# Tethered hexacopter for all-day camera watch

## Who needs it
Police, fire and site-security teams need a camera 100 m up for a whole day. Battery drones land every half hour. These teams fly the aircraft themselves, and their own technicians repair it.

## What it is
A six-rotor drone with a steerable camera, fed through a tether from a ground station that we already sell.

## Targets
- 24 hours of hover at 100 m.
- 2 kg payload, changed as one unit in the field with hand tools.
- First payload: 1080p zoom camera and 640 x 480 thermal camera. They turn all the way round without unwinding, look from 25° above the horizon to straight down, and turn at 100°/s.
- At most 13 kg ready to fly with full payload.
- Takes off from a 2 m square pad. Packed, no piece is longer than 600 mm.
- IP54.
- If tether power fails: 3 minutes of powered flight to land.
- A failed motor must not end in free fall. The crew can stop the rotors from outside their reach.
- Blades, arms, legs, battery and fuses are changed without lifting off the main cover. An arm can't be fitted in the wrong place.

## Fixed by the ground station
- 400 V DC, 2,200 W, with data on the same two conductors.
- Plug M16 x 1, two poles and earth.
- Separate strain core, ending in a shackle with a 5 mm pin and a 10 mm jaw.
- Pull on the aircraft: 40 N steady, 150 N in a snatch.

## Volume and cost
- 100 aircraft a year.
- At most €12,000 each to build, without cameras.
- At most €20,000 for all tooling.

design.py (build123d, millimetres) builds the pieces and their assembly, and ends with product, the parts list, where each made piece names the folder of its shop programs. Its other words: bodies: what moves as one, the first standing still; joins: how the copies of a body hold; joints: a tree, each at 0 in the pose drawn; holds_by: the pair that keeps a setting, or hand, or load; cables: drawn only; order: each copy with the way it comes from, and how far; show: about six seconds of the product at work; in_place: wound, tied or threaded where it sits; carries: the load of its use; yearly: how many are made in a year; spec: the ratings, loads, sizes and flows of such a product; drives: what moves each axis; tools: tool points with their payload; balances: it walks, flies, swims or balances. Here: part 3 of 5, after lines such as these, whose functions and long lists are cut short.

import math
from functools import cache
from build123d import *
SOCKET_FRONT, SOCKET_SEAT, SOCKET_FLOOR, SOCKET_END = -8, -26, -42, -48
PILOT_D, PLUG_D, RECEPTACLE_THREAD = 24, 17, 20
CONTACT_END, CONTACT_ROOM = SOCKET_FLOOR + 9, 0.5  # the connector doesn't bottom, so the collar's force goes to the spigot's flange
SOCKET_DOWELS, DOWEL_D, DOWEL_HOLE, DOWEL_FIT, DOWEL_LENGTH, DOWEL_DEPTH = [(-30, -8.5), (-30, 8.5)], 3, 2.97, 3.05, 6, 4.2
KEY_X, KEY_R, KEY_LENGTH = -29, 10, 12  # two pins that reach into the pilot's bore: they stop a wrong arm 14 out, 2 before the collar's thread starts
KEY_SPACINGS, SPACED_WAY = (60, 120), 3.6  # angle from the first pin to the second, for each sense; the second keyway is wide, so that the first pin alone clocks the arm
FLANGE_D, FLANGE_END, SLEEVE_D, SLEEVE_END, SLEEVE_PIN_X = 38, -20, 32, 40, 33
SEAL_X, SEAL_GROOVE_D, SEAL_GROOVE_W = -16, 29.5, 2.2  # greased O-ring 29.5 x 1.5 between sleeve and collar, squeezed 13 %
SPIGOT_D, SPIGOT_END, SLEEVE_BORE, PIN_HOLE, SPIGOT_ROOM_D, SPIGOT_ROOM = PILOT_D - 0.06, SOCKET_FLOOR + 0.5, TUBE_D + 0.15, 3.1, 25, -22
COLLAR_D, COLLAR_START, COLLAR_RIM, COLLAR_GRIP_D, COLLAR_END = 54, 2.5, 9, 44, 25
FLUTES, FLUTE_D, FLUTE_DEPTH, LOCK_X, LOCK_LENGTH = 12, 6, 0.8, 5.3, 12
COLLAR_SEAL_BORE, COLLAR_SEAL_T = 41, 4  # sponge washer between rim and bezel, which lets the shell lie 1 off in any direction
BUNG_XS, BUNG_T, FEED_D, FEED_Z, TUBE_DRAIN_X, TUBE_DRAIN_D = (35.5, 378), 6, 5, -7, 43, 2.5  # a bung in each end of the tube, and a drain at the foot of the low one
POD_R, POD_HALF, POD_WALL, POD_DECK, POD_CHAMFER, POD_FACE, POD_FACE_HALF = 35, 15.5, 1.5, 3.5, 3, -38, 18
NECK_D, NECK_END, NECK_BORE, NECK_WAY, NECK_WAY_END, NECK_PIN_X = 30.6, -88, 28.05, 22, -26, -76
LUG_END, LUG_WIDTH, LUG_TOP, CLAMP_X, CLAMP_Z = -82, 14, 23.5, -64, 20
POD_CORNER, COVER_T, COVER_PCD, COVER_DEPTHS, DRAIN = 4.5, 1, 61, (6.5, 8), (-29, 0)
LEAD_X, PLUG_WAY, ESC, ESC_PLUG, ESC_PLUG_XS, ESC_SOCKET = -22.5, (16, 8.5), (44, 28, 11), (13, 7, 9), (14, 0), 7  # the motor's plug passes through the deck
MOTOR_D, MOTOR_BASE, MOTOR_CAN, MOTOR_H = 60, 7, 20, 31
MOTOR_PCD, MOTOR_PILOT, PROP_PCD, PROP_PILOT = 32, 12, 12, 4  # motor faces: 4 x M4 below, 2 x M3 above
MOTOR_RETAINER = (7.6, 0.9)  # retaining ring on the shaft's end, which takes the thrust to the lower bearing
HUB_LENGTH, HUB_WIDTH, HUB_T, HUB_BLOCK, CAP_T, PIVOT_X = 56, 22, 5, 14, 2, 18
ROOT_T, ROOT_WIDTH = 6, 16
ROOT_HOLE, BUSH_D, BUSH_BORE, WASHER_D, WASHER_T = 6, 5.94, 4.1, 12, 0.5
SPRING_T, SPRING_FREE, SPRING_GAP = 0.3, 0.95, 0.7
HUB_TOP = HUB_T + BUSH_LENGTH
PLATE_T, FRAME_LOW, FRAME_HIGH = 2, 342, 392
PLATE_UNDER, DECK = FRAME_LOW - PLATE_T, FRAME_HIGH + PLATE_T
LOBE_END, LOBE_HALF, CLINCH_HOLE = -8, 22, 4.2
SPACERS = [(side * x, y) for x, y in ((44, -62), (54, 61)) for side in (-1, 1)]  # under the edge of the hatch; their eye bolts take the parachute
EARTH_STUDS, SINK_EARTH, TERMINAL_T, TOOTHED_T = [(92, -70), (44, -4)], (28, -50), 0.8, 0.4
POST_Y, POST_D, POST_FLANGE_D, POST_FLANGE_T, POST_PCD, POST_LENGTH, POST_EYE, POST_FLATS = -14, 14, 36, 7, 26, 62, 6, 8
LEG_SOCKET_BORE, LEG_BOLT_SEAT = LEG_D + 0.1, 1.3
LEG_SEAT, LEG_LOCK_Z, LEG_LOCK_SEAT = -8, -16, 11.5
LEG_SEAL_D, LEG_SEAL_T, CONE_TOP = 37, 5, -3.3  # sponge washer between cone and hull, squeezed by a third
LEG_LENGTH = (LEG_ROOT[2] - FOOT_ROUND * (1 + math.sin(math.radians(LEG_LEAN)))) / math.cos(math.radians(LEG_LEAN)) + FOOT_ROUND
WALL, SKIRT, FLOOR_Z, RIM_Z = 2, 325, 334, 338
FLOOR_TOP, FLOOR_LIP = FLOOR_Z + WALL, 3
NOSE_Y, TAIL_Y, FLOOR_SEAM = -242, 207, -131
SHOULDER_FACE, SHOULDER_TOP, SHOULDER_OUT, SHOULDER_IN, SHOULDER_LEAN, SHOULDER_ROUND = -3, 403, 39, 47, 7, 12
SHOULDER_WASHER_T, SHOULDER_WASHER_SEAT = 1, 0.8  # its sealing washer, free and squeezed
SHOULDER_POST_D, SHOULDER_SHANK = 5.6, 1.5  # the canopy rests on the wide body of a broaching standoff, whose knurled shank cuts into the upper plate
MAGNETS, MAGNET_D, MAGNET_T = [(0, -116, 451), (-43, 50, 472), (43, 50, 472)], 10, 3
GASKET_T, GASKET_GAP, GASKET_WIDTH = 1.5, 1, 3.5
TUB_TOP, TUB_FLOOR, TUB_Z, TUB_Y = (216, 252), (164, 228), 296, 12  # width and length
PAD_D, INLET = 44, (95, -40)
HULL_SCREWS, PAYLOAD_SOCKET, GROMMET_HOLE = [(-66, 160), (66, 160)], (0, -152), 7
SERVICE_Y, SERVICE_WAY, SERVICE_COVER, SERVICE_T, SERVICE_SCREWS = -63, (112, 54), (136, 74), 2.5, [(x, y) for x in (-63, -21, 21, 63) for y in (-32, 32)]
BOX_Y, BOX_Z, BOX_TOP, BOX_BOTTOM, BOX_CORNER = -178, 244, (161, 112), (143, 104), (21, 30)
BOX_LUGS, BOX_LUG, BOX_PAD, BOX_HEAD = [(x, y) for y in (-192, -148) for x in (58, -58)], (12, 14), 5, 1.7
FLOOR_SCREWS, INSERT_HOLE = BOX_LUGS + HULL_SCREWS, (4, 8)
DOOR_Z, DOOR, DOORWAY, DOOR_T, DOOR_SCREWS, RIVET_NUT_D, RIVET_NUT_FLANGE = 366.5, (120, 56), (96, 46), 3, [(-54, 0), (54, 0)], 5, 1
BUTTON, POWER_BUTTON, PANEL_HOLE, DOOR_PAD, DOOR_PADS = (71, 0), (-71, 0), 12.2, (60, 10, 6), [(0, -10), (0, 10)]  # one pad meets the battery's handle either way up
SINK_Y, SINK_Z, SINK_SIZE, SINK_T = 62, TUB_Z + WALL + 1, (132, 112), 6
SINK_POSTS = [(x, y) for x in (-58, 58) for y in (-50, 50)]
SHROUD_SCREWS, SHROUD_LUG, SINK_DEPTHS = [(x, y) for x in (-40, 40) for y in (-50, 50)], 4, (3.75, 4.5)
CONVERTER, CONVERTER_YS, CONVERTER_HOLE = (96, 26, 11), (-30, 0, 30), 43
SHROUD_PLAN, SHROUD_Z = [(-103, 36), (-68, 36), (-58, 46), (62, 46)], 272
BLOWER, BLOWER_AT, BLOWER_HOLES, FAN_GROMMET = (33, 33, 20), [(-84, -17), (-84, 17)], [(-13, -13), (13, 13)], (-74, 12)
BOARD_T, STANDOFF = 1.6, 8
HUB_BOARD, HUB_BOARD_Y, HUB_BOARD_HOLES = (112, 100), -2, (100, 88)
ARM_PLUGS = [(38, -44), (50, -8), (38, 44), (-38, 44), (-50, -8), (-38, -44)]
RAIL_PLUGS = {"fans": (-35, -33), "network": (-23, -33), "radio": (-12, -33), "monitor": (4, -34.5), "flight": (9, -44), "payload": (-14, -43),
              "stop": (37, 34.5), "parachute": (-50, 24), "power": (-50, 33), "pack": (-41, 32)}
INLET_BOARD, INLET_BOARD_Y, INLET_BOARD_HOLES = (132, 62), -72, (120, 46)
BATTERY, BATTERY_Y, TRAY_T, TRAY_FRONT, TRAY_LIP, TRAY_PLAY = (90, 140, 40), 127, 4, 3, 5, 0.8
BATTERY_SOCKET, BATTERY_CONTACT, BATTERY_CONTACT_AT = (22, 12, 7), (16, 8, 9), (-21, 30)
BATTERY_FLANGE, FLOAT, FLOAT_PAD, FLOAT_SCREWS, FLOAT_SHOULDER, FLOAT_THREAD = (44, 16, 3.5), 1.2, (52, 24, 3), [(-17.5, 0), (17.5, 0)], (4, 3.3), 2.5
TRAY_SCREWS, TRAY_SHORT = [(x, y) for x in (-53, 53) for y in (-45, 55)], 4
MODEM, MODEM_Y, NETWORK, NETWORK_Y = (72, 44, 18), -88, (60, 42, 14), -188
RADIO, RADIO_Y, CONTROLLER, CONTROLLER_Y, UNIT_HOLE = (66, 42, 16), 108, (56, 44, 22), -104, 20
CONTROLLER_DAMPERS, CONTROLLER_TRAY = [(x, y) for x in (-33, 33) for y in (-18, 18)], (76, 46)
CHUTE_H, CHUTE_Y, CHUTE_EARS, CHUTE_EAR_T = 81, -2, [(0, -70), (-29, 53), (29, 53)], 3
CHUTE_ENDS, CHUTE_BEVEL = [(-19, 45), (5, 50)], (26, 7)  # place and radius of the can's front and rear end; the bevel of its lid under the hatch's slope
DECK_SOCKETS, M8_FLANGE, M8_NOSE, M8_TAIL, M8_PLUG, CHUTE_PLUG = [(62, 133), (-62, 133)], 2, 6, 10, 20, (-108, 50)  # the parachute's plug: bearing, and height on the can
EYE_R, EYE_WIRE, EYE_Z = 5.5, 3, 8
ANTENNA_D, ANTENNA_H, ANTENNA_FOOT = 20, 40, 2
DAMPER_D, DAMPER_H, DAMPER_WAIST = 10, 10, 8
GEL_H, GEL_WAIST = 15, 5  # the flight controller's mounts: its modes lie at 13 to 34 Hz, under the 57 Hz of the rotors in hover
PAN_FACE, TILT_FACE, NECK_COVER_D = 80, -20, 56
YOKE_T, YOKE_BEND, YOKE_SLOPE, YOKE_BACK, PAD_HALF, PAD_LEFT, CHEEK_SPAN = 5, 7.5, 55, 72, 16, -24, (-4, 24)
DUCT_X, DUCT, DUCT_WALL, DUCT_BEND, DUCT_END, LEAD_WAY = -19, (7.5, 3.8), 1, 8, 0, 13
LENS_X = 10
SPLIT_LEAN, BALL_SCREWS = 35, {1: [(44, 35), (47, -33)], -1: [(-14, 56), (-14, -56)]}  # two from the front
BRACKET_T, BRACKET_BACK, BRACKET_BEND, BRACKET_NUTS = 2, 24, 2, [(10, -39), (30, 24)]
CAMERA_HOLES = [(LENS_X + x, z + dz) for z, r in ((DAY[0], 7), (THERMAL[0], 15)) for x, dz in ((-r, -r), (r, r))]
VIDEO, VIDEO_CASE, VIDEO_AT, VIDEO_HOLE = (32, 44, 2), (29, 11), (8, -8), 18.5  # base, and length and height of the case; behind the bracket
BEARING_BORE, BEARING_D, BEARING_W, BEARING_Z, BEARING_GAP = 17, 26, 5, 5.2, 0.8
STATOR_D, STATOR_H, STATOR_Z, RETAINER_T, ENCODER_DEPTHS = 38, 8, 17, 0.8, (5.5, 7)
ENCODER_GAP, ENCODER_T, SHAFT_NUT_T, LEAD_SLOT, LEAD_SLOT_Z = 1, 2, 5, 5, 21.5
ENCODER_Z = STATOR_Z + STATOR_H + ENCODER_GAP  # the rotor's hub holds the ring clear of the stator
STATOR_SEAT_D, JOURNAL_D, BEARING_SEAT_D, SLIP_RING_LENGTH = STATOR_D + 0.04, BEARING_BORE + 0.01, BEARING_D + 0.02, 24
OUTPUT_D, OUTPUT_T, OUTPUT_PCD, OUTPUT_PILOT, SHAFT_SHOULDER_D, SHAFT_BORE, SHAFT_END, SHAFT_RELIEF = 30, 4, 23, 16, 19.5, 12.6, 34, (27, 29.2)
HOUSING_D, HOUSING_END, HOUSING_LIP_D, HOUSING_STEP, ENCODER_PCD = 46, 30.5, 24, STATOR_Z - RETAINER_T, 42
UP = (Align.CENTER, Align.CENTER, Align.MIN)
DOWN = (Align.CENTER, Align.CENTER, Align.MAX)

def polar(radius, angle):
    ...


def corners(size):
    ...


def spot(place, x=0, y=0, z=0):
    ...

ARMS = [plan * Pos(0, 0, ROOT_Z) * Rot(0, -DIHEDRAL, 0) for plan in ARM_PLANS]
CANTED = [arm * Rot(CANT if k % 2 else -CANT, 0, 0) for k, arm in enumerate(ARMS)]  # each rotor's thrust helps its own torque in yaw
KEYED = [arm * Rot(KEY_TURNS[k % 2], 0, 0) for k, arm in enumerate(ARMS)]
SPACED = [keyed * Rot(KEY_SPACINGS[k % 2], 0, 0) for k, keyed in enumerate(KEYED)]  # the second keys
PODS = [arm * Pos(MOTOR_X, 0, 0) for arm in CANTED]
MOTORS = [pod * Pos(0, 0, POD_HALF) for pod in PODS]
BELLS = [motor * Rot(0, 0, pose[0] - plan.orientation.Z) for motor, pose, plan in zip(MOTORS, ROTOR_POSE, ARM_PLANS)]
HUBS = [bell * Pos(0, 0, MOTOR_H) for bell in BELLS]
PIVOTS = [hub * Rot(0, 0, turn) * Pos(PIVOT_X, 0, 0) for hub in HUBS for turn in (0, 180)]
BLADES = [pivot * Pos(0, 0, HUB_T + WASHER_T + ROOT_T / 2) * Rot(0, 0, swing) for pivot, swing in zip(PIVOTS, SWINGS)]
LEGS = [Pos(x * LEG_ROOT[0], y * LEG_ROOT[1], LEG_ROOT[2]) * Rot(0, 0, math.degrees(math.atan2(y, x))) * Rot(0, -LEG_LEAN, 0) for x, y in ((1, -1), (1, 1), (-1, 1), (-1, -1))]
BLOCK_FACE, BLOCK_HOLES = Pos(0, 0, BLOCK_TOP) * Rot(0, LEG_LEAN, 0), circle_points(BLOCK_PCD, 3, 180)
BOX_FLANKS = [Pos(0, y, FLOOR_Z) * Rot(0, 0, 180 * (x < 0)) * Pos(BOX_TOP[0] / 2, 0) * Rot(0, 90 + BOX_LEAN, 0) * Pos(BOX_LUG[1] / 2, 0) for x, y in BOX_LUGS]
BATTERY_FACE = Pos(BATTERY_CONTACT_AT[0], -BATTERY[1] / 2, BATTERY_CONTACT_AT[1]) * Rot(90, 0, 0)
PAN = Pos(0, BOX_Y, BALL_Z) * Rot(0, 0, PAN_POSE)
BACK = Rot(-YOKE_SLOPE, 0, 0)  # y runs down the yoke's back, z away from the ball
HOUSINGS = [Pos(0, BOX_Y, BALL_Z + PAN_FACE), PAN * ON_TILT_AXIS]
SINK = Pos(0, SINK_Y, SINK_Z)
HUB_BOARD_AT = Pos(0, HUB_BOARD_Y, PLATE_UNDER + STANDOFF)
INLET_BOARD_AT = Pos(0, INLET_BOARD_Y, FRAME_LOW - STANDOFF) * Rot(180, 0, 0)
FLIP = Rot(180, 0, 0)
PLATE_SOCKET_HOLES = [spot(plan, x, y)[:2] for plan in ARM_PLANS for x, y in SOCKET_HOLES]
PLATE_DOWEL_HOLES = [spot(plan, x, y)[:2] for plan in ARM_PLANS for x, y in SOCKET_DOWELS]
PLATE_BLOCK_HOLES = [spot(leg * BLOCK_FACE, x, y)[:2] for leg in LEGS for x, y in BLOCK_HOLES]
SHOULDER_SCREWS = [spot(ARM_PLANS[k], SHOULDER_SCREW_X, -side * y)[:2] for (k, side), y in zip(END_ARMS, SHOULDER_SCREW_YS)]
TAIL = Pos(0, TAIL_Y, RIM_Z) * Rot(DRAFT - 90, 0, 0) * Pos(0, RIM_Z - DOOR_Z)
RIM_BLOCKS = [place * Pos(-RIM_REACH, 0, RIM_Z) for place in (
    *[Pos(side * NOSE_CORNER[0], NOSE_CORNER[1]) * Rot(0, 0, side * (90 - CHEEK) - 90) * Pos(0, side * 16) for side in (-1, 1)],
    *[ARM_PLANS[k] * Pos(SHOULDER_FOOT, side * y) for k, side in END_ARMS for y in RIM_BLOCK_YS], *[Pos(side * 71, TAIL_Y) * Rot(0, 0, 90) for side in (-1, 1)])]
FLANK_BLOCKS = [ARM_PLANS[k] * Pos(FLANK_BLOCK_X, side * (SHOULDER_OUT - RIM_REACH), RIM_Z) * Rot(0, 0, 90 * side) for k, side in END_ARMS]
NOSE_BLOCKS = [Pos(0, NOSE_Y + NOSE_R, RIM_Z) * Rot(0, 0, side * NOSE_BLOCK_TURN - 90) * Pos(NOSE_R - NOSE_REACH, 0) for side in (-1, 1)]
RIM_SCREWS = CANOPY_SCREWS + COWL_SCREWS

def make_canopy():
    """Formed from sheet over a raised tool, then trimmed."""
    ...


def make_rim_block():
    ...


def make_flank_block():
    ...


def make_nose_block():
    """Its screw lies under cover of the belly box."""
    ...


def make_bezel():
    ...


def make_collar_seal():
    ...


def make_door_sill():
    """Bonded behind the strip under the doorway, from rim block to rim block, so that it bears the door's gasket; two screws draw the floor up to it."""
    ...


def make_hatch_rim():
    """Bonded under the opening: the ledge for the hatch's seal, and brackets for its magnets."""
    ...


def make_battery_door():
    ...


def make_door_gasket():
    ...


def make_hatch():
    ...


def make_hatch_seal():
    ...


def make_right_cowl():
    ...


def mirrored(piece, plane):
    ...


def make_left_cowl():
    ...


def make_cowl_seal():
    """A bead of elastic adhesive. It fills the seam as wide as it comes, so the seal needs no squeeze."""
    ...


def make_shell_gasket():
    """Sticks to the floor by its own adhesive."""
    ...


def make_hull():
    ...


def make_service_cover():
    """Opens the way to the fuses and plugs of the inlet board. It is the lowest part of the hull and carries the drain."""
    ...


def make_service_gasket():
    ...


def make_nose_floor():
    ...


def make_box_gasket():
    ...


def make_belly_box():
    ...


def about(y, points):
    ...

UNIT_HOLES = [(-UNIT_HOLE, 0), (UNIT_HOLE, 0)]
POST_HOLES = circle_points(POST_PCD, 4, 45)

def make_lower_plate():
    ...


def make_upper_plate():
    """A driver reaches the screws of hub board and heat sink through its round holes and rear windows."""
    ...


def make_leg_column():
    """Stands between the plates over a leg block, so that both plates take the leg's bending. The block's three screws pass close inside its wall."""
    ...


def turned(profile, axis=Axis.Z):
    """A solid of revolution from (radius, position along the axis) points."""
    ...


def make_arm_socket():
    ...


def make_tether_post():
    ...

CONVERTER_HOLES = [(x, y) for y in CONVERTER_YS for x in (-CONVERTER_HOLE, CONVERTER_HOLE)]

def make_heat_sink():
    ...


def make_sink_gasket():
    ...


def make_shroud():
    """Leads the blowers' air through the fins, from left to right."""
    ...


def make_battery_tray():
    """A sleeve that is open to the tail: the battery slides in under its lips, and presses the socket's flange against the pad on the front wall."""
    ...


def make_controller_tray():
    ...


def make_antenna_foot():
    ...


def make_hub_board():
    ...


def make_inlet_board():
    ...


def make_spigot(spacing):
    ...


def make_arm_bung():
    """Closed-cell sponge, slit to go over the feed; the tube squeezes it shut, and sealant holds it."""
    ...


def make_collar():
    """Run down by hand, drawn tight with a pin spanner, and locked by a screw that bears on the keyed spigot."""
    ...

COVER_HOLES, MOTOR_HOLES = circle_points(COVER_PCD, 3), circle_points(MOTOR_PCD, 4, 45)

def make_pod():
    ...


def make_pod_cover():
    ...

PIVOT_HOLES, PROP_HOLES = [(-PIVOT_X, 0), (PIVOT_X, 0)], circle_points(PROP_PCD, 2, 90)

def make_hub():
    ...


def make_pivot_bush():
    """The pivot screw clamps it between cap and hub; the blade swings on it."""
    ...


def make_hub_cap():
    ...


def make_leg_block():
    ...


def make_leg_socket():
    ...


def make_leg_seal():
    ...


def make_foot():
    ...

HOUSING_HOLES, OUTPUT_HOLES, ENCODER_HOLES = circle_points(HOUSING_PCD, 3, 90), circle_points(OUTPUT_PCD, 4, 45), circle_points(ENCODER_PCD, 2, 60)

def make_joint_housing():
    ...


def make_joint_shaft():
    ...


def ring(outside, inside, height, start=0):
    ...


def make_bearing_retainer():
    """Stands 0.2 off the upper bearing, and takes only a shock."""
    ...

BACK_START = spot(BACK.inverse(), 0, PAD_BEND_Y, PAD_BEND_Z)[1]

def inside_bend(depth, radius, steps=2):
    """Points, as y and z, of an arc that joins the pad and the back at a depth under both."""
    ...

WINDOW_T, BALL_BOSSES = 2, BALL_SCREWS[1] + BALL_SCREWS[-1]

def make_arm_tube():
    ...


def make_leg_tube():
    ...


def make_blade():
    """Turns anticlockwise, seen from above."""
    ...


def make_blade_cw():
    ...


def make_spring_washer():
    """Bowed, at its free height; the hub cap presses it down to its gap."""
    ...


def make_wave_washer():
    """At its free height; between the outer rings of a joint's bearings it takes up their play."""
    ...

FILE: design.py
def make_motor_base():
    r = MOTOR_D / 2
    with BuildPart() as base:
        add(turned([(4, -1.5), (MOTOR_PILOT / 2 - 0.05, -1.5), (MOTOR_PILOT / 2 - 0.05, 0), (r - 2, 0), (r, 2), (r, MOTOR_BASE - 0.5), (r - 2, MOTOR_BASE - 0.5), (r - 2, 5.5), (9.5, 5.5), (9.5, 22),
                    (7.5, 22), (7.5, 17), (6.5, 17), (6.5, 6), (7.5, 6), (7.5, 1), (4, 1)]))
        with Locations(MOTOR_HOLES):
            Cylinder(2, 5.5, align=UP, mode=Mode.SUBTRACT)
    return base.part


def make_motor_windings():
    with BuildPart() as windings:
        with BuildSketch(Plane.XY.offset(8)):
            Circle(17)
            with PolarLocations(21.3, 24):
                Rectangle(9.6, 3.8)
            Circle(9.5, mode=Mode.SUBTRACT)
        extrude(amount=13)
    return windings.part


def make_motor_can():
    with BuildPart() as can:
        with BuildSketch(Plane.XY.offset(MOTOR_BASE)):
            Circle(MOTOR_D / 2)
            Circle(28.5, mode=Mode.SUBTRACT)
            with PolarLocations(27.7, 28):
                Rectangle(2, 4.8)
        extrude(amount=MOTOR_CAN - MOTOR_BASE)
    return can.part


def make_motor_bell():
    r, top = MOTOR_D / 2, MOTOR_H
    with BuildPart() as bell:
        add(turned([(0, 0.5), (2.98, 0.5), (2.98, 22.1), (4, 22.1), (4, 23), (10, 23), (10, top - 3), (r - 4, top - 3), (r - 2, top - 5), (r - 2, MOTOR_CAN), (r, MOTOR_CAN), (r, top - 6), (r - 0.6, top - 5.5),
                    (r, top - 5), (r, top - 3), (r - 3, top), (PROP_PILOT / 2 - 0.02, top), (PROP_PILOT / 2 - 0.02, top + 4), (0, top + 4)]))
        Cylinder(MOTOR_RETAINER[0] / 2, MOTOR_RETAINER[1], align=UP)
        with BuildSketch(Plane.XY.offset(top)):
            with PolarLocations(20.5, 6, 30):
                SlotOverall(15, 7, rotation=90)
        extrude(amount=-4, mode=Mode.SUBTRACT)
        with Locations([(x, y, top) for x, y in PROP_HOLES]):
            Cylinder(1.5, 7, align=DOWN, mode=Mode.SUBTRACT)
    return bell.part


def cased_unit(size, holes=(), radius=3):
    """A boxed unit that stands on z = 0, with M3 threads in its underside."""
    with BuildPart() as unit:
        with BuildSketch():
            RectangleRounded(size[0], size[1], radius)
        extrude(amount=size[2])
        chamfer(unit.edges().group_by(Axis.Z)[-1], 1)
        if holes:
            with Locations(list(holes)):
                Cylinder(1.5, 6, align=UP, mode=Mode.SUBTRACT)
    return unit.part


# the mouths of the speed controller's sockets, feed first; z points out of each
ESC_MOUTHS = [Pos(x, 0, ESC[2] + ESC_PLUG[1] / 2) * Rot(90, turn, 0) * Pos(0, 0, ESC_SOCKET - ESC[1] / 2) for x, turn in zip(ESC_PLUG_XS, (0, 180))]


def plug_tongue(grip=0):
    """One corner is cut off as a key."""
    with BuildSketch() as tongue:
        Rectangle(ESC_PLUG[0] - 2.5 + grip, ESC_PLUG[1] - 2.5 + grip)
        chamfer(tongue.vertices().group_by(Axis.Y)[-1].sort_by(Axis.X)[0], 1.5)
    return tongue.sketch


def make_speed_controller():
    with BuildPart() as esc:
        add(cased_unit(ESC))
        for mouth in ESC_MOUTHS:
            with Locations(mouth * Pos(0, -0.5)):
                Box(ESC_PLUG[0], ESC_PLUG[1] + 1, ESC_SOCKET, align=DOWN)
            with BuildSketch(Plane(mouth)):
                add(plug_tongue())
            extrude(amount=1 - ESC_SOCKET, mode=Mode.SUBTRACT)
    return esc.part


def make_pod_plug():
    with BuildPart() as plug:
        with BuildSketch():
            RectangleRounded(*ESC_PLUG[:2], 2)
        extrude(amount=ESC_PLUG[2])
        extrude(plug_tongue(0.06), amount=ESC_SOCKET - 1.5, dir=(0, 0, -1))
    return plug.part


def make_radio():
    with BuildPart() as radio:
        add(cased_unit(RADIO, UNIT_HOLES))
        with Locations([Pos(side * RADIO[0] / 2, 0, 9) * Rot(0, side * 80, 0) for side in (-1, 1)]):
            add(turned([(0, -2), (4, -2), (4, 12), (3, 14), (2.5, 50), (0, 50)]))
    return radio.part


def make_converter():
    with BuildPart() as converter:
        add(cased_unit((CONVERTER[0] - 18, *CONVERTER[1:]), radius=1.5))
        Box(*CONVERTER[:2], 3, align=UP)
        with Locations((-CONVERTER_HOLE, 0), (CONVERTER_HOLE, 0)):
            Cylinder(1.7, 3, align=UP, mode=Mode.SUBTRACT)
    return converter.part


def make_blower():
    with BuildPart() as blower:
        add(cased_unit(BLOWER, BLOWER_HOLES, 2))
        Cylinder(13.5, 17, align=UP, mode=Mode.SUBTRACT)
        with Locations((10, -2, 9.5)):
            Box(20, 20, 15, mode=Mode.SUBTRACT)
        with Locations((0, 0, 3)):
            Cylinder(6, 14, align=UP)
            with PolarLocations(9, 12):
                Box(7, 0.8, 13, align=UP)
    return blower.part


CHUTE_SOCKET = Pos(0, CHUTE_ENDS[0][0]) * Rot(0, 0, CHUTE_PLUG[0]) * Pos(CHUTE_ENDS[0][1], 0, CHUTE_PLUG[1]) * Rot(0, 90, 0)


def make_deck_socket():
    return turned([(0, -M8_TAIL), (4, -M8_TAIL), (4, 0), (5.5, 0), (5.5, M8_FLANGE), (4, M8_FLANGE), (4, M8_FLANGE + M8_NOSE), (0, M8_FLANGE + M8_NOSE)])


def make_round_plug():
    return turned([(4, 0), (5.2, 0), (5.2, M8_NOSE + 2), (4.5, M8_NOSE + 2), (4.5, M8_PLUG - 4), (3.2, M8_PLUG), (0, M8_PLUG), (0, M8_NOSE + 1), (4, M8_NOSE + 1)])


def make_parachute():
    """An oval can that fills the room under the hatch and passes through its opening."""
    (front, front_r), (rear, rear_r) = CHUTE_ENDS
    lean, nose = math.asin((rear_r - front_r) / (rear - front)), front - front_r
    flank = [(r * math.cos(lean), y - r * math.sin(lean)) for y, r in CHUTE_ENDS]
    left = [(-x, y) for x, y in flank]
    with BuildPart() as chute:
        with BuildSketch():
            with BuildLine():
                Line(*flank)
                ThreePointArc(flank[1], (0, rear + rear_r), left[1])
                Line(*left)
                ThreePointArc(left[0], (0, nose), flank[0])
            make_face()
        extrude(amount=CHUTE_H, dir=(0, 0, 1))
        chamfer(chute.edges().group_by(Axis.Z)[-1], 2)
        with BuildSketch(Plane.YZ):
            Polygon((nose, CHUTE_H - CHUTE_BEVEL[1]), (nose + CHUTE_BEVEL[0], CHUTE_H), (nose, CHUTE_H), align=None)
        extrude(amount=rear_r, both=True, mode=Mode.SUBTRACT)
        with BuildSketch():  # the ears of its foot, which a driver reaches through the hatch
            for x, y in CHUTE_EARS:
                SlotCenterPoint((0.9 * x, 0.9 * y), (x, y), 10)
            with Locations(CHUTE_EARS):
                Circle(1.7, mode=Mode.SUBTRACT)
        extrude(amount=CHUTE_EAR_T)
        with Locations(CHUTE_SOCKET):  # in front, where the fingers reach it through the hatch
            Cylinder(5.5, 2 * M8_FLANGE)
            Cylinder(4, M8_FLANGE + M8_NOSE, align=UP)
    return chute.part


def make_eye_bolt():
    with BuildPart() as bolt:
        add(turned([(0, -10), (1.15, -10), (1.5, -9.6), (1.5, 0), (3.5, 0), (3.5, 1.5), (2, 3.2), (0, 3.2)]))
        with Locations((0, 0, EYE_Z)):
            Torus(EYE_R, EYE_WIRE / 2, rotation=(90, 0, 0))
    return bolt.part

def make_battery():
    with BuildPart() as battery:
        add(cased_unit(BATTERY))
        with Locations(BATTERY_FACE):
            Box(*[size + 0.2 for size in BATTERY_CONTACT], align=DOWN, mode=Mode.SUBTRACT)
        chamfer(battery.edges(Select.LAST).group_by(Axis.Y)[0], FLOAT)
        with Locations((0, BATTERY[1] / 2, 23)):  # handle, with room for the fingers under it
            Box(64, 8.4, 15, align=UP)
            Box(44, 20, 16, align=DOWN, mode=Mode.SUBTRACT)
            with Locations((0, -5.5, 0)):
                Box(44, 9, 9, align=UP, mode=Mode.SUBTRACT)
    return battery.part


def make_battery_socket():
    """Floats on two shoulder screws, further than the battery can move in its tray."""
    with BuildPart() as socket:
        Box(*BATTERY_CONTACT, align=DOWN)
        chamfer(socket.edges().group_by(Axis.Z)[0], 1)
        Box(*BATTERY_SOCKET, align=UP)
        Box(*BATTERY_FLANGE, align=UP)
        with Locations([(x, y, BATTERY_FLANGE[2]) for x, y in FLOAT_SCREWS]):
            Cylinder(1.5, FLOAT_THREAD + 0.5, align=DOWN, mode=Mode.SUBTRACT)
    return socket.part


def make_shoulder_screw():
    r, length = FLOAT_SHOULDER[0] / 2, FLOAT_SHOULDER[1]
    with BuildPart() as screw:
        add(turned([(0, -FLOAT_THREAD), (1.5, -FLOAT_THREAD), (1.5, 0), (r, 0), (r, length), (4.5, length), (4.5, length + 1.8), (0, length + 1.8)]))
        with BuildSketch(Plane.XY.offset(length + 1.8)):
            RegularPolygon(1, 6, major_radius=False)
        extrude(amount=-1.5, mode=Mode.SUBTRACT)
    return screw.part


def make_ring_terminal():
    with BuildPart() as terminal:
        Cylinder(3, TERMINAL_T, align=UP)
        Box(3.2, 8, TERMINAL_T, align=(Align.CENTER, Align.MAX, Align.MIN))
        with Locations((0, -10, 2)):
            Cylinder(2, 8, rotation=(90, 0, 0))
        Cylinder(1.6, TERMINAL_T, align=UP, mode=Mode.SUBTRACT)
    return terminal.part


def make_lock_nut():
    with BuildPart() as nut:
        add(make_panel_nut(3, 5.5, 2.4))
        add(turned([(1.5, 2.4), (2.6, 2.4), (2.2, 4), (1.5, 4)]))
    return nut.part


def make_damper(height, waist):
    r, neck = DAMPER_D / 2, waist / 2
    return turned([(1.5, 0), (r, 0), (r, 2), (neck, height / 2), (r, height - 2), (r, height), (1.5, height), (1.5, height - 4.6), (0, height - 4.6), (0, 4.6), (1.5, 4.6)])


def make_spacer(length, stud=0):
    with BuildPart() as spacer:
        with BuildSketch():
            RegularPolygon(2.75, 6, major_radius=False)
        extrude(amount=length)
        with Locations((0, 0, length)):
            Cylinder(1.5, 9, align=DOWN, mode=Mode.SUBTRACT)
        if stud:
            Cylinder(1.5, stud, align=DOWN)
        else:
            Cylinder(1.5, 9, align=UP, mode=Mode.SUBTRACT)
    return spacer.part


def make_grommet(hole, bore):
    r = hole / 2
    return turned([(bore / 2, -1.5), (r + 2, -1.5), (r + 2, 0), (r, 0), (r, WALL), (r + 2, WALL), (r + 2, WALL + 1.5), (bore / 2, WALL + 1.5)])


def make_shaft_bung():
    with BuildPart() as bung:
        add(ring(SHAFT_BORE + 0.4, 2.8, 6))
        Box(SHAFT_BORE, 0.1, 6, align=(Align.MIN, Align.CENTER, Align.MIN), mode=Mode.SUBTRACT)
    return bung.part


def make_panel_nut(thread, across, height):
    with BuildPart() as nut:
        with BuildSketch():
            RegularPolygon(across / 2, 6, major_radius=False)
            Circle(thread / 2, mode=Mode.SUBTRACT)
        extrude(amount=height)
    return nut.part


def make_camera(window, side, body, lens):
    """Looks along -y from the bracket's back."""
    z, _, depth = window
    with BuildPart() as camera:
        with BuildSketch(Plane.XZ.offset(-BRACKET_BACK)):
            with Locations((LENS_X, z)):
                RectangleRounded(side, side, 3)
        extrude(amount=body)
        with BuildSketch(Plane.XZ.offset(-BRACKET_BACK)):
            with Locations((LENS_X, z)):
                Circle(lens / 2)
        extrude(amount=BRACKET_BACK + depth - WINDOW_T - 2.5)
        with BuildSketch(Plane.XZ.offset(-BRACKET_BACK)):
            with Locations([p for p in CAMERA_HOLES if abs(p[1] - z) < side / 2]):
                Circle(1.5)
        extrude(amount=6, mode=Mode.SUBTRACT)
    return camera.part


def make_video_encoder():
    with BuildPart() as unit:
        add(cased_unit((VIDEO[0], *VIDEO_CASE)))
        with BuildSketch():
            RectangleRounded(*VIDEO[:2], 3)
            with Locations((0, -VIDEO_HOLE), (0, VIDEO_HOLE)):
                Circle(1.7, mode=Mode.SUBTRACT)
        extrude(amount=VIDEO[2])
    return unit.part


def make_encoder_board():
    with BuildPart() as board:
        with BuildSketch(Plane.XY.offset(HOUSING_END)):
            Circle(HOUSING_D / 2)
            Circle(13, mode=Mode.SUBTRACT)
            with Locations(ENCODER_HOLES):
                Circle(1.1, mode=Mode.SUBTRACT)
        extrude(amount=BOARD_T)
        with Locations((15.3, 0, HOUSING_END)):
            Box(4, 5, 2, align=DOWN)
    return board.part


def make_screw(kind, d, length):
    """Button (ISO 7380), cap (ISO 4762), countersunk (ISO 10642) or thread-forming pan head screw."""
    r = d / 2
    head, high = {"button": (0.95 * d, 0.55 * d), "cap": ({2: 1.9, 3: 2.75, 4: 3.5, 6: 5}.get(d), d), "sunk": (1.12 * d, 0), "tapping": (0.95 * d, 0.83 * d)}[kind]
    crown = {"button": [(head, 0), (head, 0.15 * high), (0.8 * head, 0.65 * high), (0.45 * head, high)], "cap": [(head, 0), (head, 0.9 * high), (0.9 * head, high)],
             "sunk": [(head, 0)], "tapping": [(head, 0), (head, 0.58 * high), (0.65 * head, high)]}[kind]
    tip = [(0.2 * r, -length), (r, 0.8 * d - length)] if kind == "tapping" else [(0.77 * r, -length), (r, 0.12 * d - length)]
    with BuildPart() as screw:
        add(turned([(0, -length), *tip, (r, r - head if kind == "sunk" else 0), *crown, (0, high)]))
        with BuildSketch(Plane.XY.offset(high)):
            RegularPolygon(d * (0.41 if kind == "cap" else 0.32), 6, major_radius=False)
        extrude(amount=-0.35 * d, mode=Mode.SUBTRACT)
    return screw.part


def rod(diameter, length):
    with BuildPart() as body:
        Cylinder(diameter / 2, length, align=UP)
    return body.part


def make_o_ring(bore, cord):
    with BuildPart() as seal:
        Torus((bore + cord) / 2, cord / 2)
    return seal.part


def at(points, z, turn=Rot(), y=0):
    return [Pos(px, py + y, z) * turn for px, py in points]


ALONG_ARM, TO_LEFT, TO_REAR, TO_FRONT = Rot(0, 90, 0), Rot(0, -90, 0), Rot(-90, 0, 0), Rot(90, 0, 0)
SINK_SPACER = PLATE_UNDER - SINK_Z - SINK_T
SHOULDER_POST = SHOULDER_TOP - WALL - DECK
TRAY_Z = DECK + GEL_H
BATTERY_AT, SERVICE = Pos(0, BATTERY_Y, FRAME_LOW + TRAY_T), Pos(0, SERVICE_Y, TUB_Z - GASKET_GAP - SERVICE_T)
# ring terminals of the earth: the tether socket's, and the two ends of the heat sink's bonding lead
EARTHS = [Pos(*EARTH_STUDS[0], PLATE_UNDER) * FLIP, Pos(*EARTH_STUDS[1], PLATE_UNDER) * Rot(0, 0, 90) * FLIP, SINK * Pos(*SINK_EARTH, SINK_T) * Rot(0, 0, -90)]
# each eye bolt faces the nearer end of the parachute's can
EYE_ENDS = [(CHUTE_Y + CHUTE_ENDS[y > 0][0], CHUTE_ENDS[y > 0][1]) for _, y in SPACERS]
EYES = [Pos(x, y, DECK) * Rot(0, 0, math.degrees(math.atan2(y - end, x))) for (x, y), (end, _) in zip(SPACERS, EYE_ENDS)]
EYE_GAPS = [math.hypot(x, y - end) - r for (x, y), (end, r) in zip(SPACERS, EYE_ENDS)]
ROUND_PLUGS = [p * Pos(0, 0, M8_FLANGE) for p in (*at(DECK_SOCKETS, DECK), Pos(0, CHUTE_Y, DECK) * CHUTE_SOCKET)]  # stop button, power button, parachute
BALL_SCREW_SIDES = [(side, p) for side, points in BALL_SCREWS.items() for p in points]
MAST_HOLES = [PLATE_SOCKET_HOLES[4 * k + i] for k in (1, 4) for i in (2, 3)]


# ======== Helpers for the lists of the product ========

def copies(name, count, first=1):
    return [f"{name}-{k}" for k in range(first, first + count)]


def way(place, x=0, y=0, z=0):
    return tuple(round(b - a, 6) for a, b in zip(spot(place), spot(place, x, y, z)))


def put(names, direction=None, travel=30):
    return {"put": names.split(", ") if isinstance(names, str) else names, **({"from": direction, "travel": travel} if direction else {})}


def group(name, steps, direction, travel):
    return [{"group": name, "steps": steps}, put("@" + name, direction, travel)]


def made(name, material, finish, **more):
    return {name: {"folder": name.lower().replace(" ", "_"), "material": material, "finish": finish, **more}}


def unit(what, finish, grams, material="aluminium 6061-T6", threads=(), **more):
    return {"bought": what, "finish": finish, "material": material, "grams": grams, **({"threads": list(threads)} if threads else {}), **more}


def thread(male, d, pitch, start, end):
    return {"male": male, "d": d, "pitch": pitch, "from": start, "to": end}


def m3_holes(points, depth=6):
    return [thread(False, 3, 0.5, (x, y, 0), (x, y, depth)) for x, y in points]


def cable(d, finish, *points, body="frame"):
    """Through points on one body; a body's name among them starts the points on that body."""
    stations = []
    for point in points:
        if isinstance(point, str):
            body = point
        else:
            stations.append((body, Vector(point)))
    runs = [b[1] - a[1] for a, b in zip(stations, stations[1:])]
    heads = [head.normalized() for head in (runs[0], *[a / a.dot(a) + b / b.dot(b) for a, b in zip(runs, runs[1:])], runs[-1])]
    return {"d": d, "finish": finish, "through": [[on, tuple(p), tuple(h)] for (on, p), h in zip(stations, heads)]}


def hub_plug(at_board, rise=18):
    """Out of a plug on the hub board, straight up."""
    return [spot(HUB_BOARD_AT, *at_board, z) for z in (BOARD_T, rise)]


def inlet_terminal(at_board):
    return spot(INLET_BOARD_AT, *at_board, BOARD_T + 3)


def along(place, *points):
    return [spot(place, *p) for p in points]


def rail_plug(name, rise=18):
    return hub_plug(RAIL_PLUGS[name], rise)


def arm_feed(k):
    (x, y, _), plug = spot(ARMS[k]), hub_plug(ARM_PLUGS[k])
    sx, sy = math.copysign(1, x), math.copysign(1, y)
    if y:  # between the spacer and the leg column
        bend = [(px * sx, py * sy, z) for px, py, z in ((47, 46, 379), (64, 52, 379), (74, 72, 376), (76, 98, 372), (85, 116, 367), (101, 121, 364))] + along(ARMS[k], (SOCKET_END - 13, 0, 0))
    else:
        bend = [(64 * sx, -8, 382), (86 * sx, -3, 371)] + along(ARMS[k], (SOCKET_END - 22, 0, 0))
    return cable(5, "black rubber", *plug, *bend, spot(ARMS[k], SOCKET_END - 10))


def lead_loop(radius, centre, angles, rise=0):
    """Points on an arc, which rises so much a degree."""
    return [spot(Pos(centre), *polar(radius, angle), rise * angle) for angle in angles]


def pod_lead_end(pod_at, k):
    return spot(pod_at * Pos(0, 0, -POD_HALF) * ESC_MOUTHS[k], z=ESC_PLUG[2])


def yoke_lead(d, side, neck, down, *ends):
    """From the slip ring through the neck cover's duct and behind the cheek, into the tilt cap."""
    x, under = DUCT_X + side * DUCT[0] / 4, DUCT[1] / 2
    bend = [(x, y, z) for y, z in inside_bend(under, DUCT_BEND + under, 5)]
    return cable(d, "grey rubber", *along(PAN, (0, side * 2, PAN_FACE + SHAFT_END - SLIP_RING_LENGTH), *neck, (x, 21, bend[0][2]), (x, 27, bend[0][2]), *bend),
                 *along(PAN * BACK, (x, BACK_START + 4.5, YOKE_BACK - under), (x, DUCT_END - 12, YOKE_BACK - under), *down), *ends, body="yoke")


def blade_name(k):
    return f"{'Clockwise' if k % 4 < 2 else 'Anticlockwise'} blade-{k // 4 * 2 + k % 2 + 1}"


def spigot_name(k):
    return f"{('Clockwise', 'Anticlockwise')[k % 2]} spigot-{k // 2 + 1}"


def arm_steps(k):
    n, out, up, side = k + 1, way(ARMS[k], x=1), way(CANTED[k], z=1), way(CANTED[k], y=1)
    inward, down = way(ARMS[k], x=-1), way(CANTED[k], z=-1)
    motor = [f"Motor {part}-{n}" for part in ("base", "windings", "can", "bell")] + copies("Motor bearing", 2, 2 * k + 1)
    return group(f"arm {n}", [
        put(spigot_name(k)), put(f"Arm plug-{n}", inward), put(f"Arm seal-{n}", out, 70), *group(f"collar {n}", [put(f"Collar-{n}"), put(f"Collar seal-{n}", inward)], out, 70),
        *group(f"tube {n}", [put(f"Arm tube-{n}"), put(f"Arm bung-{2 * k + 1}", inward, 60), put(f"Arm bung-{2 * k + 2}", out)], out, 60), put(f"Sleeve pin-{n}", side, 40),
        put(f"Pod-{n}", out, 60), put(f"Pod pin-{n}", side, 40), put(f"Clamp screw-{n}", side), put(motor, up), put(copies("Motor screw", 4, 4 * k + 1), down, 45),
        *group(f"pod cover {n}", [put(f"Pod cover-{n}"), put(f"Speed controller-{n}", up), put(f"Feed plug-{n}", way(CANTED[k], y=-1), 15), put(f"Motor plug-{n}", side, 15)], down, 30),
        put(copies("Cover screw", 3, 3 * k + 1), down),
        put(f"Hub-{n}", up), put(copies("Pivot bush", 2, 2 * k + 1), up), put([f"Blade washer-{4 * k + i}" for i in (1, 3)], up), put([blade_name(2 * k + i) for i in (0, 1)], up),
        put([f"Blade washer-{4 * k + i}" for i in (2, 4)], up), put(copies("Spring washer", 2, 2 * k + 1), up), put(f"Hub cap-{n}", up), put(copies("Hub screw", 2, 2 * k + 1), up),
        put(copies("Pivot screw", 2, 2 * k + 1), up)], out, 60) + [put(f"Collar lock screw-{n}", way(ARMS[k], z=1))]


def module_steps(k):
    n, top, output = k + 1, way(HOUSINGS[k], z=1), way(HOUSINGS[k], z=-1)
    lower, upper = (put(f"Bearing outer ring-{i}, Bearing inner ring-{i}", top) for i in (2 * k + 1, 2 * k + 2))
    return [put(f"Joint housing-{n}"), lower, put(f"Joint shaft-{n}", output, 40), put(f"Bearing spacer-{n}, Wave washer-{n}", top), upper,
            *[put(f"{name}-{n}", top) for name in ("Bearing retainer", "Gimbal stator", "Gimbal rotor", "Encoder ring", "Shaft nut", "Encoder board")], put(copies("Encoder screw", 2, 2 * k + 1), top)]


def turning_parts(k):
    return [f"{name}-{k + 1}" for name in ("Joint shaft", "Bearing spacer", "Gimbal rotor", "Encoder ring", "Shaft nut")] + copies("Bearing inner ring", 2, 2 * k + 1) + copies(("Pad screw", "Output screw")[k], 4)


def fixed_parts(k):
    return ([f"{name}-{k + 1}" for name in ("Joint housing", "Wave washer", "Bearing retainer", "Gimbal stator", "Encoder board")]
            + copies("Bearing outer ring", 2, 2 * k + 1) + copies("Encoder screw", 2, 2 * k + 1) + copies("Housing screw", 3, 3 * k + 1))


ABOVE, BELOW = (0, 0, 1), (0, 0, -1)
WALL_BLOCKS = copies("Rim block", len(RIM_BLOCKS)) + copies("Flank block", len(FLANK_BLOCKS)) + copies("Nose block", len(NOSE_BLOCKS))
ALU, WHITE, BLACK, BRIGHT, ANODISED = "aluminium 6061-T6", "#e9e9e7 paint", "#141415 paint", "aluminium", "#141415 anodised"
MOTOR = "outrunner motor 60 x 31, 24N28P, 150 rpm/V, 12S 52 V 750 W, rainproof"
TORQUE_MOTOR = "frameless torque motor 38 x 8, 12 V 10 W, potted"
ENCODER = "magnetic ring encoder 17 bit, 5 V, potted"
SLIP_RING = "capsule slip ring 12.5 x 24, 18 ways 2 A, Ethernet"
ARM_CONNECTOR = "coaxial power and signal connector 60 V 30 A"
FLIGHT_Z, PAYLOAD_TOP = TRAY_Z + 14, FLOOR_Z + 12

if __name__ == "__main__":
    button = cache(lambda d, length: make_screw("button", d, length))
    tapping, long_tapping, small_tapping = make_screw("tapping", 2.9, 9.5), make_screw("tapping", 2.9, 13), make_screw("tapping", 2.2, 9.5)
    block_screw, leg_bolt, leg_lock, clamp_screw = make_screw("cap", 4, 60), make_screw("cap", 6, 16), make_screw("cap", 3, 25), make_screw("cap", 3, 14)
    motor_screw, encoder_screw, sunk_screw = make_screw("cap", 4, 8), make_screw("cap", 2, 6), make_screw("sunk", 3, 8)
    socket, spigots, collar, tube, pod, pod_cover = make_arm_socket(), [make_spigot(spacing) for spacing in KEY_SPACINGS], make_collar(), make_arm_tube(), make_pod(), make_pod_cover()
    base, windings, can, bell, motor_bearing = make_motor_base(), make_motor_windings(), make_motor_can(), make_motor_bell(), ring(15, 6, 5)
    hub, hub_cap, blade_ccw, blade_cw, washer = make_hub(), make_hub_cap(), make_blade(), make_blade_cw(), ring(WASHER_D, 6.1, WASHER_T)
    bush, spring_washer, column, leg_seal = make_pivot_bush(), make_spring_washer(), make_leg_column(), make_leg_seal()
    key_pin, dowel, sleeve_pin, neck_pin = rod(DOWEL_D, KEY_LENGTH), rod(DOWEL_D, DOWEL_LENGTH), rod(3, 32), rod(3, 30)
    o_ring, esc, eye_bolt, terminal, toothed, lock_nut = make_o_ring(SEAL_GROOVE_D, 1.5), make_speed_controller(), make_eye_bolt(), make_ring_terminal(), ring(6, 3.2, TOOTHED_T), make_lock_nut()
    arm_bung, pod_plug, deck_socket, deck_nut, round_plug = make_arm_bung(), make_pod_plug(), make_deck_socket(), make_panel_nut(8, 10, 2.5), make_round_plug()
    receptacle = turned([(0, SOCKET_END - 10), (7, SOCKET_END - 10), (7, SOCKET_END - 3), (13, SOCKET_END - 3), (13, SOCKET_END), (RECEPTACLE_THREAD / 2, SOCKET_END),
                         (RECEPTACLE_THREAD / 2, SOCKET_FLOOR), (5, SOCKET_FLOOR), (5, CONTACT_END), (0, CONTACT_END)], Axis.X)
    arm_plug = turned([(5.05, SPIGOT_END), (PLUG_D / 2 - 0.05, SPIGOT_END), (PLUG_D / 2 - 0.05, SOCKET_SEAT), (0, SOCKET_SEAT),
                       (0, CONTACT_END + CONTACT_ROOM), (5.05, CONTACT_END + CONTACT_ROOM)], Axis.X)
    block, leg_socket, leg_tube, foot = make_leg_block(), make_leg_socket(), make_leg_tube(), make_foot()
    antenna_foot, antenna = make_antenna_foot(), turned([(0, 0), (ANTENNA_D / 2, 0), (ANTENNA_D / 2, 12), (8.5, ANTENNA_H - 2), (6.5, ANTENNA_H), (0, ANTENNA_H)])
    clinch = turned([(1.5, -0.9), (2.1, -0.9), (2.1, 0), (3.15, 0), (3.15, 1.5), (1.5, 1.5)])
    standoff, insert, magnet, shoulder_screw = ring(CLINCH_HOLE, 3, STANDOFF), ring(INSERT_HOLE[0], 3, 5, -5), rod(MAGNET_D, MAGNET_T), make_shoulder_screw()
    damper, gel_mount = make_damper(DAMPER_H, DAMPER_WAIST), make_damper(GEL_H, GEL_WAIST)
    spacer, sink_spacer, converter, blower = make_spacer(FRAME_HIGH - FRAME_LOW), make_spacer(SINK_SPACER, SINK_T), make_converter(), make_blower()
    tether_socket = turned([(0, 12), (8, 12), (8, 0), (11, 0), (11, -3), (9, -3), (9, -14), (10, -14), (10, -24), (7, -24), (7, -12), (0, -12)])
    push_button = turned([(0, -18), (6, -18), (6, 0), (7.5, 0), (7.5, 2), (4.5, 2), (4.5, 3), (0, 3)])
    vent, panel_nut = turned([(0, -8), (6, -8), (6, 0), (8.5, 0), (8.5, 5), (7, 6), (0, 6)]), make_panel_nut(12, 15, 3)
    payload_socket = turned([(0, PAYLOAD_TOP - FLOOR_Z), (6, PAYLOAD_TOP - FLOOR_Z), (6, 0), (8.5, 0), (8.5, -2), (6, -2), (6, -12), (0, -12)])
    shoulder_post = turned([(1.5, -SHOULDER_SHANK), (CLINCH_HOLE / 2, -SHOULDER_SHANK), (CLINCH_HOLE / 2, 0), (SHOULDER_POST_D / 2, 0), (SHOULDER_POST_D / 2, SHOULDER_POST), (1.5, SHOULDER_POST)])
    shoulder_washer = ring(7, 3, SHOULDER_WASHER_T)
    rivet_nut = turned([(1.5, -9.5), (0, -9.5), (0, -10.5), (RIVET_NUT_D / 2, -10.5), (RIVET_NUT_D / 2, 0), (3.5, 0), (3.5, RIVET_NUT_FLANGE), (1.5, RIVET_NUT_FLANGE)])
    rim_block, flank_block, nose_block, cowl_seal = make_rim_block(), make_flank_block(), make_nose_block(), make_cowl_seal()
    bezel, grommet, collar_seal = make_bezel(), make_grommet(GROMMET_HOLE, 3), make_collar_seal()
    housing, shaft, retainer, encoder_board = make_joint_housing(), make_joint_shaft(), make_bearing_retainer(), make_encoder_board()
    outer_ring, inner_ring, spacer_ring, wave_washer = ring(BEARING_D, 20.3, BEARING_W), ring(19.9, BEARING_BORE, BEARING_W), ring(SHAFT_SHOULDER_D, 17.1, BEARING_GAP), make_wave_washer()
    stator, encoder_ring, shaft_nut = ring(STATOR_D, 26, STATOR_H, STATOR_Z), ring(33, 17.05, ENCODER_T, ENCODER_Z), make_panel_nut(BEARING_BORE, 21, SHAFT_NUT_T)
    magnet_rotor = turned([(8.52, 16), (9.75, 16), (9.75, STATOR_Z + 0.5), (12.5, STATOR_Z + 0.5), (12.5, STATOR_Z + STATOR_H - 0.5), (9.75, STATOR_Z + STATOR_H - 0.5), (9.75, ENCODER_Z), (8.52, ENCODER_Z)])
    assembly = Compound(children=[
        Pos(0, 0, PLATE_UNDER) * make_lower_plate(),  # Lower plate-1
        Pos(0, 0, FRAME_HIGH) * make_upper_plate(),  # Upper plate-1
        Pos() * make_canopy(),  # Canopy-1
        *[p * rim_block for p in RIM_BLOCKS],  # Rim block
        *[p * flank_block for p in FLANK_BLOCKS],  # Flank block
        *[p * nose_block for p in NOSE_BLOCKS],  # Nose block
        *[p * Pos(SHOULDER_FACE, 0, 0) * ALONG_ARM * bezel for p in ARMS],  # Bezel
        TAIL * make_door_gasket(),  # Door gasket-1
        TAIL * Pos(0, 0, RIVET_NUT_FLANGE) * make_battery_door(),  # Battery door-1
        *[TAIL * p * Box(*DOOR_PAD, align=DOWN) for p in at(DOOR_PADS, RIVET_NUT_FLANGE)],  # Door pad
        Pos(0, TAIL_Y, RIM_Z) * make_door_sill(),  # Door sill-1
        *[TAIL * p * rivet_nut for p in at(DOOR_SCREWS, 0)],  # Door nut
        *[TAIL * p * button(3, 12) for p in at(DOOR_SCREWS, RIVET_NUT_FLANGE + DOOR_T)],  # Door screw
        Pos() * make_hatch_rim(),  # Hatch rim-1
        Pos() * make_hatch(),  # Hatch-1
        Pos() * make_hatch_seal(),  # Hatch seal-1
        Pos() * make_right_cowl(),  # Right cowl-1
        Pos() * make_left_cowl(),  # Left cowl-1
        Pos() * cowl_seal,  # Right cowl seal-1
        Pos() * mirrored(cowl_seal, Plane.YZ),  # Left cowl seal-1
        Pos() * make_hull(),  # Hull-1
        Pos() * make_nose_floor(),  # Nose floor-1
        Pos(0, 0, FLOOR_TOP) * make_shell_gasket(),  # Shell gasket-1
        Pos(0, BOX_Y) * make_belly_box(),  # Belly box-1
        Pos(0, BOX_Y, FLOOR_Z - GASKET_T) * make_box_gasket(),  # Box gasket-1
        SERVICE * make_service_cover(),  # Service cover-1
        SERVICE * Pos(0, 0, SERVICE_T) * make_service_gasket(),  # Service gasket-1
        *[SERVICE * p * tapping for p in at(SERVICE_SCREWS, 0, FLIP)],  # Service screw
        *[p * shoulder_post for p in at(SHOULDER_SCREWS, DECK)],  # Shoulder standoff
        *[p * shoulder_washer for p in at(SHOULDER_SCREWS, SHOULDER_TOP)],  # Shoulder washer
        *[p * button(3, 8) for p in at(SHOULDER_SCREWS, SHOULDER_TOP + SHOULDER_WASHER_SEAT)],  # Shoulder screw
        *[Pos(x, y, z - MAGNET_T) * magnet for x, y, z in MAGNETS],  # Canopy magnet
        *[Pos(p) * magnet for p in MAGNETS],  # Hatch magnet
        *[p * insert for p in at(RIM_SCREWS, FLOOR_TOP, FLIP)],  # Canopy insert
        *[p * button(3, 8) for p in at(RIM_SCREWS, FLOOR_Z, FLIP)],  # Canopy screw
        *[p * insert for p in at(FLOOR_SCREWS, PLATE_UNDER)],  # Floor insert
        *[p * button(3, 6) for p in at(FLOOR_SCREWS, FRAME_LOW)],  # Floor screw
        *[p * Pos(0, 0, -BOX_PAD) * insert for p in BOX_FLANKS],  # Box insert
        *[p * Pos(0, 0, -BOX_HEAD) * button(3, 8) for p in BOX_FLANKS],  # Box screw
        *[p * Pos(0, 0, -PLATE_T) * rod(3, 8) for p in EARTHS[:2]],  # Earth stud
        *[p * toothed for p in EARTHS],  # Toothed washer
        *[p * Pos(0, 0, TOOTHED_T) * terminal for p in EARTHS],  # Earth terminal
        *[p * Pos(0, 0, TOOTHED_T + TERMINAL_T) * lock_nut for p in EARTHS[:2]],  # Earth nut
        EARTHS[2] * Pos(0, 0, TOOTHED_T + TERMINAL_T) * button(3, 6),  # Earth screw-1
        *[p * spacer for p in at(SPACERS, FRAME_LOW)],  # Frame spacer
        *[p * button(3, 8) for p in at(PLATE_SOCKET_HOLES + SPACERS, PLATE_UNDER, FLIP)],  # Lower frame screw
        *[p * button(3, 8) for p in at([h for h in PLATE_SOCKET_HOLES if h not in MAST_HOLES], DECK)],  # Upper frame screw
        *[p * eye_bolt for p in EYES],  # Eye bolt
        *[p * socket for p in ARMS],  # Arm socket
        *[p * dowel for p in at(PLATE_DOWEL_HOLES, FRAME_LOW + DOWEL_DEPTH - DOWEL_LENGTH)],  # Socket dowel
        *[p * Pos(KEY_X, 0, KEY_R) * key_pin for p in KEYED + SPACED],  # Key pin
        *[p * receptacle for p in ARMS],  # Arm receptacle
        *[p * spigots[0] for p in KEYED[::2]],  # Clockwise spigot
        *[p * spigots[1] for p in KEYED[1::2]],  # Anticlockwise spigot
        *[p * Pos(SEAL_X, 0, 0) * ALONG_ARM * o_ring for p in ARMS],  # Arm seal
        *[p * arm_plug for p in ARMS],  # Arm plug
        *[p * collar for p in ARMS],  # Collar
        *[p * Pos(COLLAR_START - COLLAR_SEAL_T, 0, 0) * ALONG_ARM * collar_seal for p in ARMS],  # Collar seal
        *[p * Pos(LOCK_X, 0, SLEEVE_D / 2 + LOCK_LENGTH) * button(3, LOCK_LENGTH) for p in ARMS],  # Collar lock screw
        *[p * tube for p in CANTED],  # Arm tube
        *[p * Pos(x, 0, 0) * ALONG_ARM * Rot(0, 0, -90) * arm_bung for p in CANTED for x in BUNG_XS],  # Arm bung
        *[p * Pos(SLEEVE_PIN_X, -16, 0) * TO_REAR * sleeve_pin for p in CANTED],  # Sleeve pin
        *[p * pod for p in PODS],  # Pod
        *[p * Pos(NECK_PIN_X, -15, 0) * TO_REAR * neck_pin for p in PODS],  # Pod pin
        *[p * Pos(CLAMP_X, LUG_WIDTH / 2, CLAMP_Z) * TO_REAR * clamp_screw for p in PODS],  # Clamp screw
        *[p * Pos(0, 0, -POD_HALF - COVER_T) * pod_cover for p in PODS],  # Pod cover
        *[p * q * button(2.5, 6) for p in PODS for q in at(COVER_HOLES, -POD_HALF - COVER_T, FLIP)],  # Cover screw
        *[p * Pos(0, 0, -POD_HALF) * esc for p in PODS],  # Speed controller
        *[p * Pos(0, 0, -POD_HALF) * ESC_MOUTHS[0] * pod_plug for p in PODS],  # Feed plug

        *[p * Pos(0, 0, -POD_HALF) * ESC_MOUTHS[1] * pod_plug for p in PODS],  # Motor plug
        *[p * base for p in MOTORS],  # Motor base
        *[p * windings for p in MOTORS],  # Motor windings
        *[p * Pos(0, 0, z) * motor_bearing for p in MOTORS for z in (1, 17)],  # Motor bearing
        *[p * can for p in BELLS],  # Motor can
        *[p * bell for p in BELLS],  # Motor bell
        *[p * q * motor_screw for p in MOTORS for q in at(MOTOR_HOLES, -POD_DECK, FLIP)],  # Motor screw
        *[p * hub for p in HUBS],  # Hub
        *[p * Pos(0, 0, HUB_TOP) * hub_cap for p in HUBS],  # Hub cap
        *[p * q * button(3, 20) for p in HUBS for q in at(PROP_HOLES, HUB_TOP + CAP_T)],  # Hub screw
        *[p * Pos(0, 0, HUB_TOP + CAP_T) * button(4, 14) for p in PIVOTS],  # Pivot screw
        *[p * Pos(0, 0, HUB_T) * bush for p in PIVOTS],  # Pivot bush
        *[p * Pos(0, 0, HUB_T + z) * washer for p in PIVOTS for z in (0, WASHER_T + ROOT_T)],  # Blade washer
        *[p * Pos(0, 0, HUB_TOP - SPRING_GAP) * spring_washer for p in PIVOTS],  # Spring washer
        *[p * blade_cw for k, p in enumerate(BLADES) if k % 4 < 2],  # Clockwise blade
        *[p * blade_ccw for k, p in enumerate(BLADES) if k % 4 > 1],  # Anticlockwise blade
        *[p * block for p in LEGS],  # Leg block
        *[p * BLOCK_FACE * Pos(0, 0, PLATE_T) * column for p in LEGS],  # Leg column
        *[p * block_screw for p in at(PLATE_BLOCK_HOLES, DECK)],  # Block screw
        *[p * Pos(0, 0, (CONE_TOP - LEG_SEAL_T) / 2) * leg_seal for p in LEGS],  # Leg seal
        *[p * leg_socket for p in LEGS],  # Leg socket
        *[p * Pos(0, 0, LEG_BOLT_SEAT) * FLIP * leg_bolt for p in LEGS],  # Leg bolt
        *[p * leg_tube for p in LEGS],  # Leg tube
        *[p * Pos(LEG_LOCK_SEAT, 0, LEG_LOCK_Z) * ALONG_ARM * leg_lock for p in LEGS],  # Leg lock screw
        *[p * Pos(0, 0, -LEG_LENGTH) * foot for p in LEGS],  # Foot
        Pos(0, POST_Y, PLATE_UNDER) * make_tether_post(),  # Tether post-1
        *[p * button(4, 8) for p in at(POST_HOLES, FRAME_LOW, y=POST_Y)],  # Post screw
        Pos(0, POST_Y, TUB_Z) * make_grommet(POST_D + 4, POST_D - 0.5),  # Post grommet-1
        Pos(*FAN_GROMMET, TUB_Z) * grommet,  # Cable grommet-1
        Pos(*PAYLOAD_SOCKET, FLOOR_Z) * payload_socket,  # Payload socket-1
        Pos(*INLET, TUB_Z) * tether_socket,  # Tether socket-1
        Pos(*INLET, TUB_Z + WALL) * make_panel_nut(16, 19, 3),  # Socket nut-1
        SINK * make_heat_sink(),  # Heat sink-1
        Pos(0, SINK_Y, TUB_Z + WALL) * make_sink_gasket(),  # Sink gasket-1
        *[SINK * p * sink_spacer for p in at(SINK_POSTS, SINK_T)],  # Sink spacer
        *[p * button(3, 8) for p in at(SINK_POSTS, FRAME_LOW, y=SINK_Y)],  # Sink screw
        *[SINK * Pos(0, y, SINK_T) * converter for y in CONVERTER_YS],  # Converter
        *[SINK * p * button(3, 6) for p in at(CONVERTER_HOLES, SINK_T + 3)],  # Converter screw
        Pos(0, SINK_Y) * make_shroud(),  # Shroud-1
        *[p * button(3, 10) for p in at(SHROUD_SCREWS, TUB_Z - SHROUD_LUG, FLIP, SINK_Y)],  # Shroud screw
        *[p * blower for p in at(BLOWER_AT, SHROUD_Z + WALL, y=SINK_Y)],  # Blower
        *[p * q * button(3, 6) for p in at(BLOWER_AT, SHROUD_Z, y=SINK_Y) for q in at(BLOWER_HOLES, 0, FLIP)],  # Blower screw
        HUB_BOARD_AT * make_hub_board(),  # Hub board-1
        INLET_BOARD_AT * make_inlet_board(),  # Inlet board-1
        *[b * p * standoff for b, holes in ((HUB_BOARD_AT, HUB_BOARD_HOLES), (INLET_BOARD_AT, INLET_BOARD_HOLES)) for p in at(corners(holes), -STANDOFF)],  # Standoff
        *[b * p * button(3, 6) for b, holes in ((HUB_BOARD_AT, HUB_BOARD_HOLES), (INLET_BOARD_AT, INLET_BOARD_HOLES)) for p in at(corners(holes), BOARD_T)],  # Board screw
        Pos(0, BATTERY_Y, FRAME_LOW) * make_battery_tray(),  # Battery tray-1
        *[p * clinch for p in at(TRAY_SCREWS, PLATE_UNDER, FLIP, BATTERY_Y)],  # Tray nut
        *[p * button(3, 8) for p in at(TRAY_SCREWS, FRAME_LOW + TRAY_T, y=BATTERY_Y)],  # Tray screw
        BATTERY_AT * make_battery(),  # Battery-1
        BATTERY_AT * BATTERY_FACE * make_battery_socket(),  # Battery socket-1
        *[BATTERY_AT * BATTERY_FACE * p * shoulder_screw for p in at(FLOAT_SCREWS, BATTERY_FLANGE[2])],  # Float screw
        Pos(0, MODEM_Y, FRAME_LOW) * cased_unit(MODEM, UNIT_HOLES),  # Modem-1
        Pos(0, NETWORK_Y, FRAME_LOW) * cased_unit(NETWORK, UNIT_HOLES),  # Network switch-1
        *[p * button(3, 6) for y in (MODEM_Y, NETWORK_Y) for p in at(UNIT_HOLES, PLATE_UNDER, FLIP, y)],  # Lower unit screw
        Pos(0, CHUTE_Y, DECK) * make_parachute(),  # Parachute-1
        *[p * clinch for p in at(CHUTE_EARS, FRAME_HIGH, FLIP, CHUTE_Y)],  # Parachute nut
        *[p * button(3, 8) for p in at(CHUTE_EARS, DECK + CHUTE_EAR_T, y=CHUTE_Y)],  # Parachute screw
        Pos(0, RADIO_Y, DECK) * make_radio(),  # Radio-1
        *[p * button(3, 6) for p in at(about(RADIO_Y, UNIT_HOLES) + about(CONTROLLER_Y, CONTROLLER_DAMPERS), FRAME_HIGH, FLIP)],  # Upper unit screw
        *[p * gel_mount for p in at(CONTROLLER_DAMPERS, DECK, y=CONTROLLER_Y)],  # Controller damper
        Pos(0, CONTROLLER_Y, TRAY_Z) * make_controller_tray(),  # Controller tray-1
